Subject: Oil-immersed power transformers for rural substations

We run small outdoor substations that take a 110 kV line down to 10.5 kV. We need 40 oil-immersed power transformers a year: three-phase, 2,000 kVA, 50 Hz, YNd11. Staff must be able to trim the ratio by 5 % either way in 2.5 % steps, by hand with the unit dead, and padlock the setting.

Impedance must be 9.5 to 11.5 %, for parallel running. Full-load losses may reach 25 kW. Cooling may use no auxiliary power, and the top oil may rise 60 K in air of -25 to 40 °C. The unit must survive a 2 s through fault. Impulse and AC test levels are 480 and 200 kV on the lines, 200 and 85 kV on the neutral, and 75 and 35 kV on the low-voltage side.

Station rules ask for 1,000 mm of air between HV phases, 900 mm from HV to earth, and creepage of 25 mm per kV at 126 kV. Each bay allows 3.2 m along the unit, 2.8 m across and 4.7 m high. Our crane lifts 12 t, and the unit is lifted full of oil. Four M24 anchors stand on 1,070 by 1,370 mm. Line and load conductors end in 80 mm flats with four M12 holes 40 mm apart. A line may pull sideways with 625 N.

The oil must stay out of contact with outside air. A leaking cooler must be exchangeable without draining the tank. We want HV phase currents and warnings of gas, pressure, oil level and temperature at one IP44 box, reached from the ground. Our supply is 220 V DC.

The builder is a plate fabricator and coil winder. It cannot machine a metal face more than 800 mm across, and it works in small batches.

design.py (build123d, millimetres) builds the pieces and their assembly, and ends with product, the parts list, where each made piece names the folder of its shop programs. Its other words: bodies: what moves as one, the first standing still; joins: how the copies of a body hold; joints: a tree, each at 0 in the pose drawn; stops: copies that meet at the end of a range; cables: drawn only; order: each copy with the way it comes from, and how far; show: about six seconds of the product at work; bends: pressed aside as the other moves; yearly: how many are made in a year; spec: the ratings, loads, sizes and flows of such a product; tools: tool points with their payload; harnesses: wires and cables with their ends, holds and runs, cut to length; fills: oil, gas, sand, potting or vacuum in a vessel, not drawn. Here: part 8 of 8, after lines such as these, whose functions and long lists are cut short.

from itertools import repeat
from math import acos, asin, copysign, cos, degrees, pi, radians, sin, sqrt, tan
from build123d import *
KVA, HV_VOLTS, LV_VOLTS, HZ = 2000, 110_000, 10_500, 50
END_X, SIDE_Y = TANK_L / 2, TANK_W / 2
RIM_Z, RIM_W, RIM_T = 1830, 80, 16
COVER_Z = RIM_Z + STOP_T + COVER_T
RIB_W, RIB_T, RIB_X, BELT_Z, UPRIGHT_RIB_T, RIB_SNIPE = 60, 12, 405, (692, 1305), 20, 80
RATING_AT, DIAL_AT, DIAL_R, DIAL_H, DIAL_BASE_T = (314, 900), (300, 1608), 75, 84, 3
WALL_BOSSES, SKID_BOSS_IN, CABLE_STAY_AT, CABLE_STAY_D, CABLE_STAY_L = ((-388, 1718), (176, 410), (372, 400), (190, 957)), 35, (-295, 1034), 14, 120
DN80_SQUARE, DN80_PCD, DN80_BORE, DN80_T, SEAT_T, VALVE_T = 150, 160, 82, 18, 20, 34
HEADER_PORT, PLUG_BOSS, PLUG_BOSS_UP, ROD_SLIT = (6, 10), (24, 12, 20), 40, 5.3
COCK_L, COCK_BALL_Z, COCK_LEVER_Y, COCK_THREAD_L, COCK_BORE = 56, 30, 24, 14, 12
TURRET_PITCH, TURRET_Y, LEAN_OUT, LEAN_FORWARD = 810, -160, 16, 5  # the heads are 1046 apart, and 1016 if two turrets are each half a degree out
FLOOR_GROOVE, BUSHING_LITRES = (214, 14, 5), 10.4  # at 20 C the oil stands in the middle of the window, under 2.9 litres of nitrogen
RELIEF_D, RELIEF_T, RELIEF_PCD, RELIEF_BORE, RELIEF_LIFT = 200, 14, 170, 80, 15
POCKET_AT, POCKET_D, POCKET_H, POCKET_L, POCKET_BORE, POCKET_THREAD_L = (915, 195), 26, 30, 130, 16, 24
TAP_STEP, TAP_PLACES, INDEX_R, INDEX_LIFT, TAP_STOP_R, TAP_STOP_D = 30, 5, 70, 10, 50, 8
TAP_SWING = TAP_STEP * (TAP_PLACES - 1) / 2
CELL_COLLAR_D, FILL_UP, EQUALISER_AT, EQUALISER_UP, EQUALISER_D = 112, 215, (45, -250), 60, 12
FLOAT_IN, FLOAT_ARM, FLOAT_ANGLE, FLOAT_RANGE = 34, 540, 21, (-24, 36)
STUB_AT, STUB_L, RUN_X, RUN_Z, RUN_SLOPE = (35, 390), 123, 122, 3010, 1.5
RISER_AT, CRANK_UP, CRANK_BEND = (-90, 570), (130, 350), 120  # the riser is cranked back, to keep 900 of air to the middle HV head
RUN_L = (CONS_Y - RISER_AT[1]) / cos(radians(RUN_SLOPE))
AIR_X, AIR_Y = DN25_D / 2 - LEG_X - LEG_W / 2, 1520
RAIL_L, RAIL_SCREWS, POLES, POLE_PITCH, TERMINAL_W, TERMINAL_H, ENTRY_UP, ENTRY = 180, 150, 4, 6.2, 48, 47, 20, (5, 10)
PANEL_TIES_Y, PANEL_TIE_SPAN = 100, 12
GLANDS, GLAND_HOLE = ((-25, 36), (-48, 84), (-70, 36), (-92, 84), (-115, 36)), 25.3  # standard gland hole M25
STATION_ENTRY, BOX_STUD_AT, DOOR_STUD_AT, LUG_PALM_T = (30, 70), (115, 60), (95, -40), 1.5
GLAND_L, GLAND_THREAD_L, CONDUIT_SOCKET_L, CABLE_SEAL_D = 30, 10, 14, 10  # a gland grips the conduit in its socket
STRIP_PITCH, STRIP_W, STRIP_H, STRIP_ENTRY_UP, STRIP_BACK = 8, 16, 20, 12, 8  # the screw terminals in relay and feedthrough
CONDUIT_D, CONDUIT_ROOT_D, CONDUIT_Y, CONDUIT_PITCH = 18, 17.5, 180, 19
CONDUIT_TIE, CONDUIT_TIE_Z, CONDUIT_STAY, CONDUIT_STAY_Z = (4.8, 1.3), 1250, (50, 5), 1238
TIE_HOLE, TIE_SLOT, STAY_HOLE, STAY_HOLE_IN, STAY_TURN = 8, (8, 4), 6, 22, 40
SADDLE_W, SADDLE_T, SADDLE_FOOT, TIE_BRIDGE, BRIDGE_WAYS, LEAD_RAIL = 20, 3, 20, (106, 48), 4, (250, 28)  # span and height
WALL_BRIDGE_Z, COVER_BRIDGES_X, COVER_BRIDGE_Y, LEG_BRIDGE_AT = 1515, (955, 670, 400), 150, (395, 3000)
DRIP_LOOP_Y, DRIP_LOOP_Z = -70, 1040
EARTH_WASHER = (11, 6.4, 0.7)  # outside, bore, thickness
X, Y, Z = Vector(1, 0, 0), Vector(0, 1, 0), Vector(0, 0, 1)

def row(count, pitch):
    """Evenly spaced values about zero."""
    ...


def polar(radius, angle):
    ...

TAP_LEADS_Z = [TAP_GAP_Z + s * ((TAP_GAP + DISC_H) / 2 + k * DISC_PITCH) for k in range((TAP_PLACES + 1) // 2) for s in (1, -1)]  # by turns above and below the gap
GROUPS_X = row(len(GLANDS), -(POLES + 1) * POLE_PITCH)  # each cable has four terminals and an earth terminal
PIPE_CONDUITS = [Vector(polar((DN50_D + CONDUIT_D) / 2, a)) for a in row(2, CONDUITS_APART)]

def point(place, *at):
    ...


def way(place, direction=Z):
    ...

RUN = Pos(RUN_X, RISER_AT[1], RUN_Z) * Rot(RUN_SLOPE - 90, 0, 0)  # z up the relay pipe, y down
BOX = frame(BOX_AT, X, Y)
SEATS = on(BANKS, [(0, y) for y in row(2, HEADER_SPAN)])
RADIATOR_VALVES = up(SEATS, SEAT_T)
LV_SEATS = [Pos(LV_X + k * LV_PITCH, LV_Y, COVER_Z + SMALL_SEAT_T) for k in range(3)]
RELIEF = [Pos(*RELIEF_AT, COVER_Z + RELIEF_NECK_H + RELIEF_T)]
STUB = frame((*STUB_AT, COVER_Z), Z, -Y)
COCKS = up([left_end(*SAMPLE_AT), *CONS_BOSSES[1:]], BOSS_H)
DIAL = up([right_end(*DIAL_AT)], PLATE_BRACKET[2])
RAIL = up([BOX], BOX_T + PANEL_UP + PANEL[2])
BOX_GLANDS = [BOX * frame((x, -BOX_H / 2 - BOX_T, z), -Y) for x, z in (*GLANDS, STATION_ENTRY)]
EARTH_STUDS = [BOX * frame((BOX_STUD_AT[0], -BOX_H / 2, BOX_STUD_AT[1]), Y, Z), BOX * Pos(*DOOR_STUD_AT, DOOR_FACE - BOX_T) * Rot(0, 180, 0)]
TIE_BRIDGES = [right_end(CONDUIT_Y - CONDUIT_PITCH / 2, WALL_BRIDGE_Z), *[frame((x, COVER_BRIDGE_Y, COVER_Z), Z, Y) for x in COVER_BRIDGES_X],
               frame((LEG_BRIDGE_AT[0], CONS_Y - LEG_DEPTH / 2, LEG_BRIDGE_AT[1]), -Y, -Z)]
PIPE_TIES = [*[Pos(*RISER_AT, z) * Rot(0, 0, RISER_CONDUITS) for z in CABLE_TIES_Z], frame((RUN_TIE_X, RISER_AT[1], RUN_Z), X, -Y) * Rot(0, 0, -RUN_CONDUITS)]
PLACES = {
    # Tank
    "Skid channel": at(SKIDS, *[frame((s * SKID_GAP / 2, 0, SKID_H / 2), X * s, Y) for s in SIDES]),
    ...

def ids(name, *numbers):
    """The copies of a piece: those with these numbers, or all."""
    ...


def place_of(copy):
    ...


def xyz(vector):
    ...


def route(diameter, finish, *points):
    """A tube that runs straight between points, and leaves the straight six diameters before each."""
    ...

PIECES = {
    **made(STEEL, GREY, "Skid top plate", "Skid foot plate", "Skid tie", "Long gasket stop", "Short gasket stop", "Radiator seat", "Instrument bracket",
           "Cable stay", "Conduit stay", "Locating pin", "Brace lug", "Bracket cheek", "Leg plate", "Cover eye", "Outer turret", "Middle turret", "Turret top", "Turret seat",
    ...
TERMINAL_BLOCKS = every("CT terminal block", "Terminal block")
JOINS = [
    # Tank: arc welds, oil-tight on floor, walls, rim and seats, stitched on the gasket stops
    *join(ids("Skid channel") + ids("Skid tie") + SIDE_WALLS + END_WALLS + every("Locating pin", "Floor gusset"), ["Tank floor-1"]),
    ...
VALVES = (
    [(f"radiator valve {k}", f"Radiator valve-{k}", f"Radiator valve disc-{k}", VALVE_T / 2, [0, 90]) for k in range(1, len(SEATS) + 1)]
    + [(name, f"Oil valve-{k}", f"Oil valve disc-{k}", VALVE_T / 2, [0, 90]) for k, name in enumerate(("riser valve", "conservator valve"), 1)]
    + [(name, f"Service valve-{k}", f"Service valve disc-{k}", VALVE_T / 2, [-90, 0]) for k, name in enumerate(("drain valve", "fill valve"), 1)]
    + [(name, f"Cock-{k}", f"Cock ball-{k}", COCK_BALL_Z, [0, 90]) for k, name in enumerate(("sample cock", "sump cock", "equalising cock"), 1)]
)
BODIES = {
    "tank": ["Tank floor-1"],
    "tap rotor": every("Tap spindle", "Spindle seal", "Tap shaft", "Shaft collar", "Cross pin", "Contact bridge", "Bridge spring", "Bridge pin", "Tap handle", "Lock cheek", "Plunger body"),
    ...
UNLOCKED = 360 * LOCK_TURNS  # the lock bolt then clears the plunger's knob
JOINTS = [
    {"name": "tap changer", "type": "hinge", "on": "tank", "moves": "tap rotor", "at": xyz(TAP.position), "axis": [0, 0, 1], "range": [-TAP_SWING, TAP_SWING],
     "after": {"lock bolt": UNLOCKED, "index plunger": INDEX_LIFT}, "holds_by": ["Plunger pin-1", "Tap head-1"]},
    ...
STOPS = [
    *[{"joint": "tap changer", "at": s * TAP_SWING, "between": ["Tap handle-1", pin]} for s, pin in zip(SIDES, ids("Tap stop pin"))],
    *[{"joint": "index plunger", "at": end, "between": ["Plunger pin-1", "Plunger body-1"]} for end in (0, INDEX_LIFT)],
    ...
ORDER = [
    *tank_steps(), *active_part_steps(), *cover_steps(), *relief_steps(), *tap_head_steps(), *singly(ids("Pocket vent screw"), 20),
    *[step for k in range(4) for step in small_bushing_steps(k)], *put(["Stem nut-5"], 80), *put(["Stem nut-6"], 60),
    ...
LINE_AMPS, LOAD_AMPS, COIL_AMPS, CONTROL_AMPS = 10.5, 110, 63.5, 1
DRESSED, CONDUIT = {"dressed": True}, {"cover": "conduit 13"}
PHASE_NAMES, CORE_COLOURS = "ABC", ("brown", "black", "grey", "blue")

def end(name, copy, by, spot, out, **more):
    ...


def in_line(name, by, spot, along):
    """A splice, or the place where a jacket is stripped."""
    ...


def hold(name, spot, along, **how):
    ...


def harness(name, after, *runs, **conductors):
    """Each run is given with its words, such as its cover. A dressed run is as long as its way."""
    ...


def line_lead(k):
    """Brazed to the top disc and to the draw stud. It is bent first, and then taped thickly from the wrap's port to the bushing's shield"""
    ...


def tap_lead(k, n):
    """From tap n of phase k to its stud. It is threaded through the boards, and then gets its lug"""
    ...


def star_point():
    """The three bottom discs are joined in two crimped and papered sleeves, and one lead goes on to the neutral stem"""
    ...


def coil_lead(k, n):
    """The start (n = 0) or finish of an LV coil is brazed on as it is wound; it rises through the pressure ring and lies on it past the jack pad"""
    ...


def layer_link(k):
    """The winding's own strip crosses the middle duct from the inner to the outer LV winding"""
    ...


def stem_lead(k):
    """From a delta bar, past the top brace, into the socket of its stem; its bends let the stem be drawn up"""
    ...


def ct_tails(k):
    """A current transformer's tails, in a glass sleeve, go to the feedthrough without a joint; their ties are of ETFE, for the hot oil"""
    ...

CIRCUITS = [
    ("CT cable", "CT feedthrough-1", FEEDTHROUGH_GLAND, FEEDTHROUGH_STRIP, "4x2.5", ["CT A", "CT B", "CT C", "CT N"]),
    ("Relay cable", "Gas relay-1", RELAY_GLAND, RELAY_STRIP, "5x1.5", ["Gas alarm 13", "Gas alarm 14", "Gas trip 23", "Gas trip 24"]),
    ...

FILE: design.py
def drip_loop(k):
    """Conduit k hangs from its gland, and rises through the tie and the belt rib; the outermost is tied to the stay, and steadies the rest."""
    gland, spread = BOX_GLANDS[k].position, row(len(GLANDS), CONDUIT_PITCH)[k]
    x, y, low = END_X + RIB_W / 2, CONDUIT_Y + spread, DRIP_LOOP_Z - spread / 2
    beside = Vector(0, *polar((CABLE_STAY_D + CONDUIT_D) / 2, STAY_TURN))
    down = [(gland.X, gland.Y + 20, low + 110)] if k < len(GLANDS) - 1 else [hold("rod", Vector(END_X + CABLE_STAY_L - STAY_HOLE_IN / 2, *CABLE_STAY_AT) + beside, beside.cross(X).normalized(), tie="Cable stay-1")]
    return [*down, (gland.X - 15, DRIP_LOOP_Y, low), (x + 10, y - 50, low + 80), hold("stay", (x, y, CONDUIT_TIE_Z), Z, by="Conduit tie-1"), (x, y, BELT_Z[1] + 10)]


def on_bridge(number, k, along):
    spot = point(TIE_BRIDGES[number - 1], row(BRIDGE_WAYS, CONDUIT_PITCH)[k], 0, TIE_BRIDGE[1] + CONDUIT_D / 2)
    return hold(f"bridge {number}", spot, along, tie=f"Tie bridge-{number}")


def over_rim(k):
    y, out = CONDUIT_Y + row(len(GLANDS), CONDUIT_PITCH)[k], END_X + RIM_W + 32
    return [on_bridge(1, k, Z), (out, y, RIM_Z - 60), (out - 15, y, COVER_Z + 10), (END_X + 25, y - 10, COVER_Z + 55), (END_X - 60, y - 15, COVER_Z + 65), on_bridge(2, k, -X)]

def up_riser(k):
    """Conduits 1 and 2 cross the cover, and follow the oil pipe up and over its elbow."""
    ties = [hold(f"pipe {n}", point(tie, *PIPE_CONDUITS[k - 1]), way(tie), by=f"Cable tie-{n}") for n, tie in enumerate(PIPE_TIES, 1)]
    apart = CONDUIT_PITCH * (k - 1)
    return [on_bridge(3, k, -X), on_bridge(4, k, -X), (260 + apart / 2, 190 + apart, COVER_Z + 68), (135 + apart / 2, 330 + apart, COVER_Z + 180), (35, 490 + apart, COVER_Z + 380), *ties[:2],
            (RISER_AT[0] + 45 + apart, RISER_AT[1] - 20, RUN_Z - 110), (RISER_AT[0] + 65 + apart, RISER_AT[1] - 42, RUN_Z - apart), ties[2]]


def conduit_way(k):
    """From the belt rib to the unit."""
    if k == 0:  # to the feedthrough on the cover
        return [*over_rim(k), (TURRET_PITCH, COVER_BRIDGE_Y - 30, COVER_Z + 52), (660, 85, COVER_Z + 35)]
    if k == 1:  # in a loop to the relay
        return [*over_rim(k), *up_riser(k), (RUN_X + 40, 545, RUN_Z + 18), (RUN_X + 115, 565, RUN_Z + 5), (RUN_X + 175, 620, RUN_Z + 20), (RUN_X + 180, 690, RUN_Z + 75)]
    if k == 2:  # past the leg to the level gauge
        return [*over_rim(k), *up_riser(k), (RUN_X + 40, 535, RUN_Z - 10), (RUN_X + 135, 610, RUN_Z - 38), (RUN_X + 185, 800, RUN_Z - 32), on_bridge(5, k, X), (645, 1020, RUN_Z + 60), (770, 1100, RUN_Z + 190)]
    if k == 3:  # round the rim to the relief valve
        return [on_bridge(1, k, Z), (END_X + 65, 215, RIM_Z - 90), (END_X + RIM_W + 22, 240, RIM_Z), point(RELIEF[0], 243, -25, 30), point(RELIEF[0], 190, -5, 95)]
    return [point(DIAL[0], -40, -200, 30)]


def control_cable(k):
    """From its unit through a conduit and a gland to a tie on the plate, where its cores fan out to their terminals. Ferrules are crimped on once it is drawn in."""
    name, unit, gland, strip, size, nets = CIRCUITS[k]
    x, mouth, entry = GROUPS_X[k], place_of(unit) * gland, hold("box gland", point(BOX_GLANDS[k], 0, 0, CONDUIT_D / 2 + 1), -Z, by=f"Cable gland-{k + 1}")
    section = size.partition("x")[2]
    cores = [(net, str(n), colour, CONTROL_AMPS) for n, (net, colour) in enumerate(zip(nets, CORE_COLOURS), 1)] + [("PE", str(len(nets) + 1), "green-yellow", 0)] * bool(k)
    fan = in_line("fan", "strip", point(RAIL[0], x, 20 - PANEL_TIES_Y, CABLE_SEAL_D / 2), Z)
    runs = [[{}, end("block", TERMINAL_BLOCKS[k], "ferrule", point(place_of(TERMINAL_BLOCKS[k]), (len(nets) - POLES) * POLE_PITCH / 2, -TERMINAL_W / 2, ENTRY_UP), -Z, row=xyz(Y), pitch=POLE_PITCH, mm2=4, amps=32), fan]]
    runs += [[{}, earth_clamp(k), fan]] * bool(k)
    runs += [[{}, fan, hold("plate", point(RAIL[0], x, -PANEL_TIES_Y, CABLE_SEAL_D / 2), -Z, tie="Mounting plate-1"), entry]]
    wires = [[net, f"fan.{pin}", "earth.1" if net == "PE" else f"block.{pin}", f"{section} mm2 {colour}", amps] for net, pin, colour, amps in cores]
    if strip:
        strip = place_of(unit) * strip
        far, last = in_line("unit fan", "strip", point(strip, 0, 0, 42), -way(strip)), hold("unit gland", point(mouth, 0, 0, -CONDUIT_SOCKET_L / 2), -way(mouth), by=unit)
        spare = (6 - len(cores)) * (k == 0)
        tail = [[{}, last, far], [{}, far, end("unit", unit, "ferrule", point(strip, -spare * STRIP_PITCH / 2, 0, 0), way(strip), row=xyz(way(strip, X)), pitch=STRIP_PITCH, mm2=4)]]
        wires += [[net, f"unit fan.{pin}", f"unit.{pin}", f"{section} mm2 {colour}", amps] for net, pin, colour, amps in cores]
    else:
        far = last = end("unit", unit, "lead", point(mouth, 0, 0, -CONDUIT_SOCKET_L), way(mouth))
        tail = []
    return harness(name, "Dial screw-4", *runs, [CONDUIT, entry, *drip_loop(k), *conduit_way(k), last], *tail, wires=wires,
                   cables=[{"kind": f"{size} cable", "from": "fan", "to": far["end"], "cores": [[net, pin, pin, colour, amps] for net, pin, colour, amps in cores]}])


def earth_clamp(k):
    return end("earth", f"Earth terminal-{k + 1}", "ferrule", point(PLACES["Earth terminal"][k], 0, -TERMINAL_W / 2, ENTRY_UP), -Z, mm2=4)


def earth_lug(name, k, level, out):
    return end(name, f"Earth stud-{k + 1}", "ring M6", point(EARTH_STUDS[k], 0, 0, EARTH_WASHER[2] + level * LUG_PALM_T), out, row=xyz(way(EARTH_STUDS[k])))


def rail_bond():
    """Bonds the rail with its earth terminals to the box's stud"""
    tie = hold("plate", point(RAIL[0], GROUPS_X[0] + PANEL_TIE_SPAN, -PANEL_TIES_Y, 2.5), -Z, tie="Mounting plate-1")
    return harness("Rail bond", "Dial screw-4", [{}, earth_clamp(0), tie, point(BOX, 80, -170, 28), earth_lug("box", 0, 0, -X - Y)], wires=[["PE", "earth.1", "box.1", "4 mm2 green-yellow flex"]])


def door_bond():
    """Bonds the door to the box; its loop hangs inside the doorway, and unfolds as the door opens"""
    return harness("Door bond", "Dial screw-4", [{}, earth_lug("box", 0, 1, X - Y), point(BOX, 50, -180, 100), point(BOX, 55, -130, 122), earth_lug("door", 1, 0, -Z)],
                   wires=[["PE", "box.1", "door.1", "6 mm2 green-yellow flex"]])


def equalising_tube():
    """From the equalising cock to the air pipe, with a compression fitting at each end"""
    cock, port = COCKS[2], place_of("Equaliser boss-1")
    return route(EQUALISER_D, "stainless steel", point(cock, 0, 0, COCK_L), point(cock, 0, 0, COCK_L + 80), (EQUALISER_AT[1], AIR_Y, port.position.Z), point(port, 0, 0, PLUG_BOSS[2]))


def capillary():
    """The thermometer's sealed tube, from its dial to its bulb."""
    return route(5, "stainless steel", point(DIAL[0], 0, DIAL_R, 40), point(DIAL[0], 0, 130, 40), (END_X + RIM_W + 15, POCKET_AT[1] + 10, RIM_Z - 40), (END_X + RIM_W + 15, POCKET_AT[1], COVER_Z + 40),
                 (END_X - 70, POCKET_AT[1] - 10, COVER_Z + 50), (POCKET_AT[0] + 110, POCKET_AT[1] - 10, COVER_Z + 270), (*POCKET_AT, COVER_Z + 300), (*POCKET_AT, COVER_Z + POCKET_H + 40))


# Supplies and what they reach
# - 110 kV, 10.5 A from the overhead line: HV terminal, terminal cap, draw stud, line lead, HV winding, a tap lead, two lugs and studs with their bridge, a tap lead,
#   HV star winding, star point, neutral stem. Each step of the bridge takes one double disc out: 42 to 38 of them, 105 to 95 %.
# - 10.5 kV, 110 A to the load: inner and outer LV winding in series, two leads to the delta bars, one lead from each bar to its stem and LV terminal.
#   Seen from the HV side, N, A, B, C and a, b, c run from the left. The inner LV lead is the start, and from it the turns run round the limb the same way
#   as the HV turns from the line end. Limb A lies from a to c, B from b to a, C from c to b, so the LV leads by 30 degrees: YNd11.
# - 220 V DC, 1 A from the station's fused protection circuits, at the terminal blocks, one to a conduit: 2 gas relay (alarm, trip),
#   3 level gauge (low, high), 4 relief valve (trip), 5 thermometer (alarm, trip). The capillary joins bulb and dial.
# - Conduit 1 brings the current transformers' secondaries (1 A) to their block. They are starred in the feedthrough and earthed once, at the block;
#   they have no fuse, and are shorted there until the station's relays are connected.
# - Earth: the station's conductors at the two earth tabs and at an earth terminal; core strap, clamp, top braces, tank; two links from tank to cover;
#   test taps, bushing flanges, tap head and pipes through the bare lands and pads of their joints; a core to each instrument; bonds from rail to box to door.
HARNESSES = [
    *[layer_link(k) for k in range(3)], *[coil_lead(k, n) for k in range(3) for n in range(2)], *[one(k) for one in (stem_lead, line_lead) for k in range(3)],
    *[tap_lead(k, n) for k in range(3) for n in range(len(TAP_LEADS_Z))], star_point(), *[ct_tails(k) for k in range(3)],
    *[control_cable(k) for k in range(len(CIRCUITS))], rail_bond(), door_bond(),
]


def oil_flow(inlet, outlet, valve):
    return {"of": "mineral oil", "bar": 0.55, "in": xyz(inlet), "out": xyz(outlet), "open": {valve: 0}, "shut": {valve: 90}}


product = {
    "name": "Oil-immersed power transformer 2000 kVA, 110/10.5 kV",
    "yearly": 40,
    "pieces": PIECES,
    "bodies": BODIES,
    "joins": JOINS,
    "joints": JOINTS,
    "stops": STOPS,
    "bends": [["Air cell-1", "Level float-1"]],
    "harnesses": HARNESSES,
    "cables": [equalising_tube(), capillary()],
    # The tank's oil includes that in the turrets, radiators and pipes
    "fills": [{"in": "Tank floor-1", "of": "mineral oil", "litres": 2870}, {"in": "Conservator shell-1", "of": "mineral oil", "litres": 180},
              *[{"in": porcelain, "of": "mineral oil", "litres": BUSHING_LITRES} for porcelain in ids("HV porcelain")]],
    "order": ORDER,
    "show": [
        {"move": {"lock bolt": UNLOCKED}, "seconds": 0.5},
        {"move": {"door handle": 90, "index plunger": INDEX_LIFT}, "seconds": 0.5},
        {"move": {"box door": 110, "tap changer": TAP_SWING, **{name: 90 for name, *_ in VALVES[:len(SEATS)]}}, "seconds": 1.6},
        {"move": {"tap changer": -TAP_SWING, "relief valve": RELIEF_LIFT, "oil level": FLOAT_RANGE[0]}, "seconds": 1.5},
        {"move": {"box door": 0, "tap changer": 0, "relief valve": 0, "oil level": 0, **{name: 0 for name, *_ in VALVES[:len(SEATS)]}}, "seconds": 1.7},
        {"move": {"door handle": 0, "index plunger": 0}, "seconds": 0.5},
        {"move": {"lock bolt": 0}, "seconds": 0.5},
    ],
    "spec": {
        "size": [2930, 2500, 4210],
        "grams": 9_700_000,
        "volts": HV_VOLTS, "amps": 10.5, "hz": HZ, "ka": 0.1, "bil_kv": 480, "watts_lost": 21_800, "cooling": "ONAN", "ip": "IP44", "use": "outdoor",
        # Lifted full, when it hangs from two diagonal lugs; a line's pull on a terminal; the relief valve's setting and the head of oil under it
        "loads": [*[{"on": lug, "newtons": 48_000, "way": [0, 0, 1]} for lug in ids("Lifting lug")], {"on": "HV terminal-2", "newtons": 625, "way": [0, -1, 0]}, {"in": "Tank floor-1", "bar": 0.7}],
        # Through one radiator, and from the tank through the gas relay to the conservator, whose valve shuts riser and gas pipe alike
        "flows": [oil_flow(point(SEATS[1]), point(SEATS[0]), "radiator valve 2"), oil_flow(point(STUB), point(RUN, 0, 0, RUN_L) + Z * 300, "conservator valve")],
        "mates": [
            ["HV terminal-2", "bar end 80"], ["LV terminal-1", "bar end 80"],
            ["Header flange-2", "radiator"], ["Radiator valve-2", "radiator seat", xyz(point(RADIATOR_VALVES[1], 0, 0, VALVE_T)), [0, -1, 0]],
            ["Bushing seat-1", "tank hole 24/630", xyz(LV_SEATS[0].position), [0, 0, 1]], ["LV porcelain-1", "bushing 24/630"],
            ["Terminal rail-1", "DIN rail"], ["Terminal block-1", "DIN foot"], ["Box floor-1", "gland hole M25"], ["Cable gland-1", "gland M25"],
        ],
        "swap": {"pull": [0, 0, 1], "grip": "Lifting lug-1", "release": "anchor bolts and line terminals", "live": False, "tools": True},
    },
}
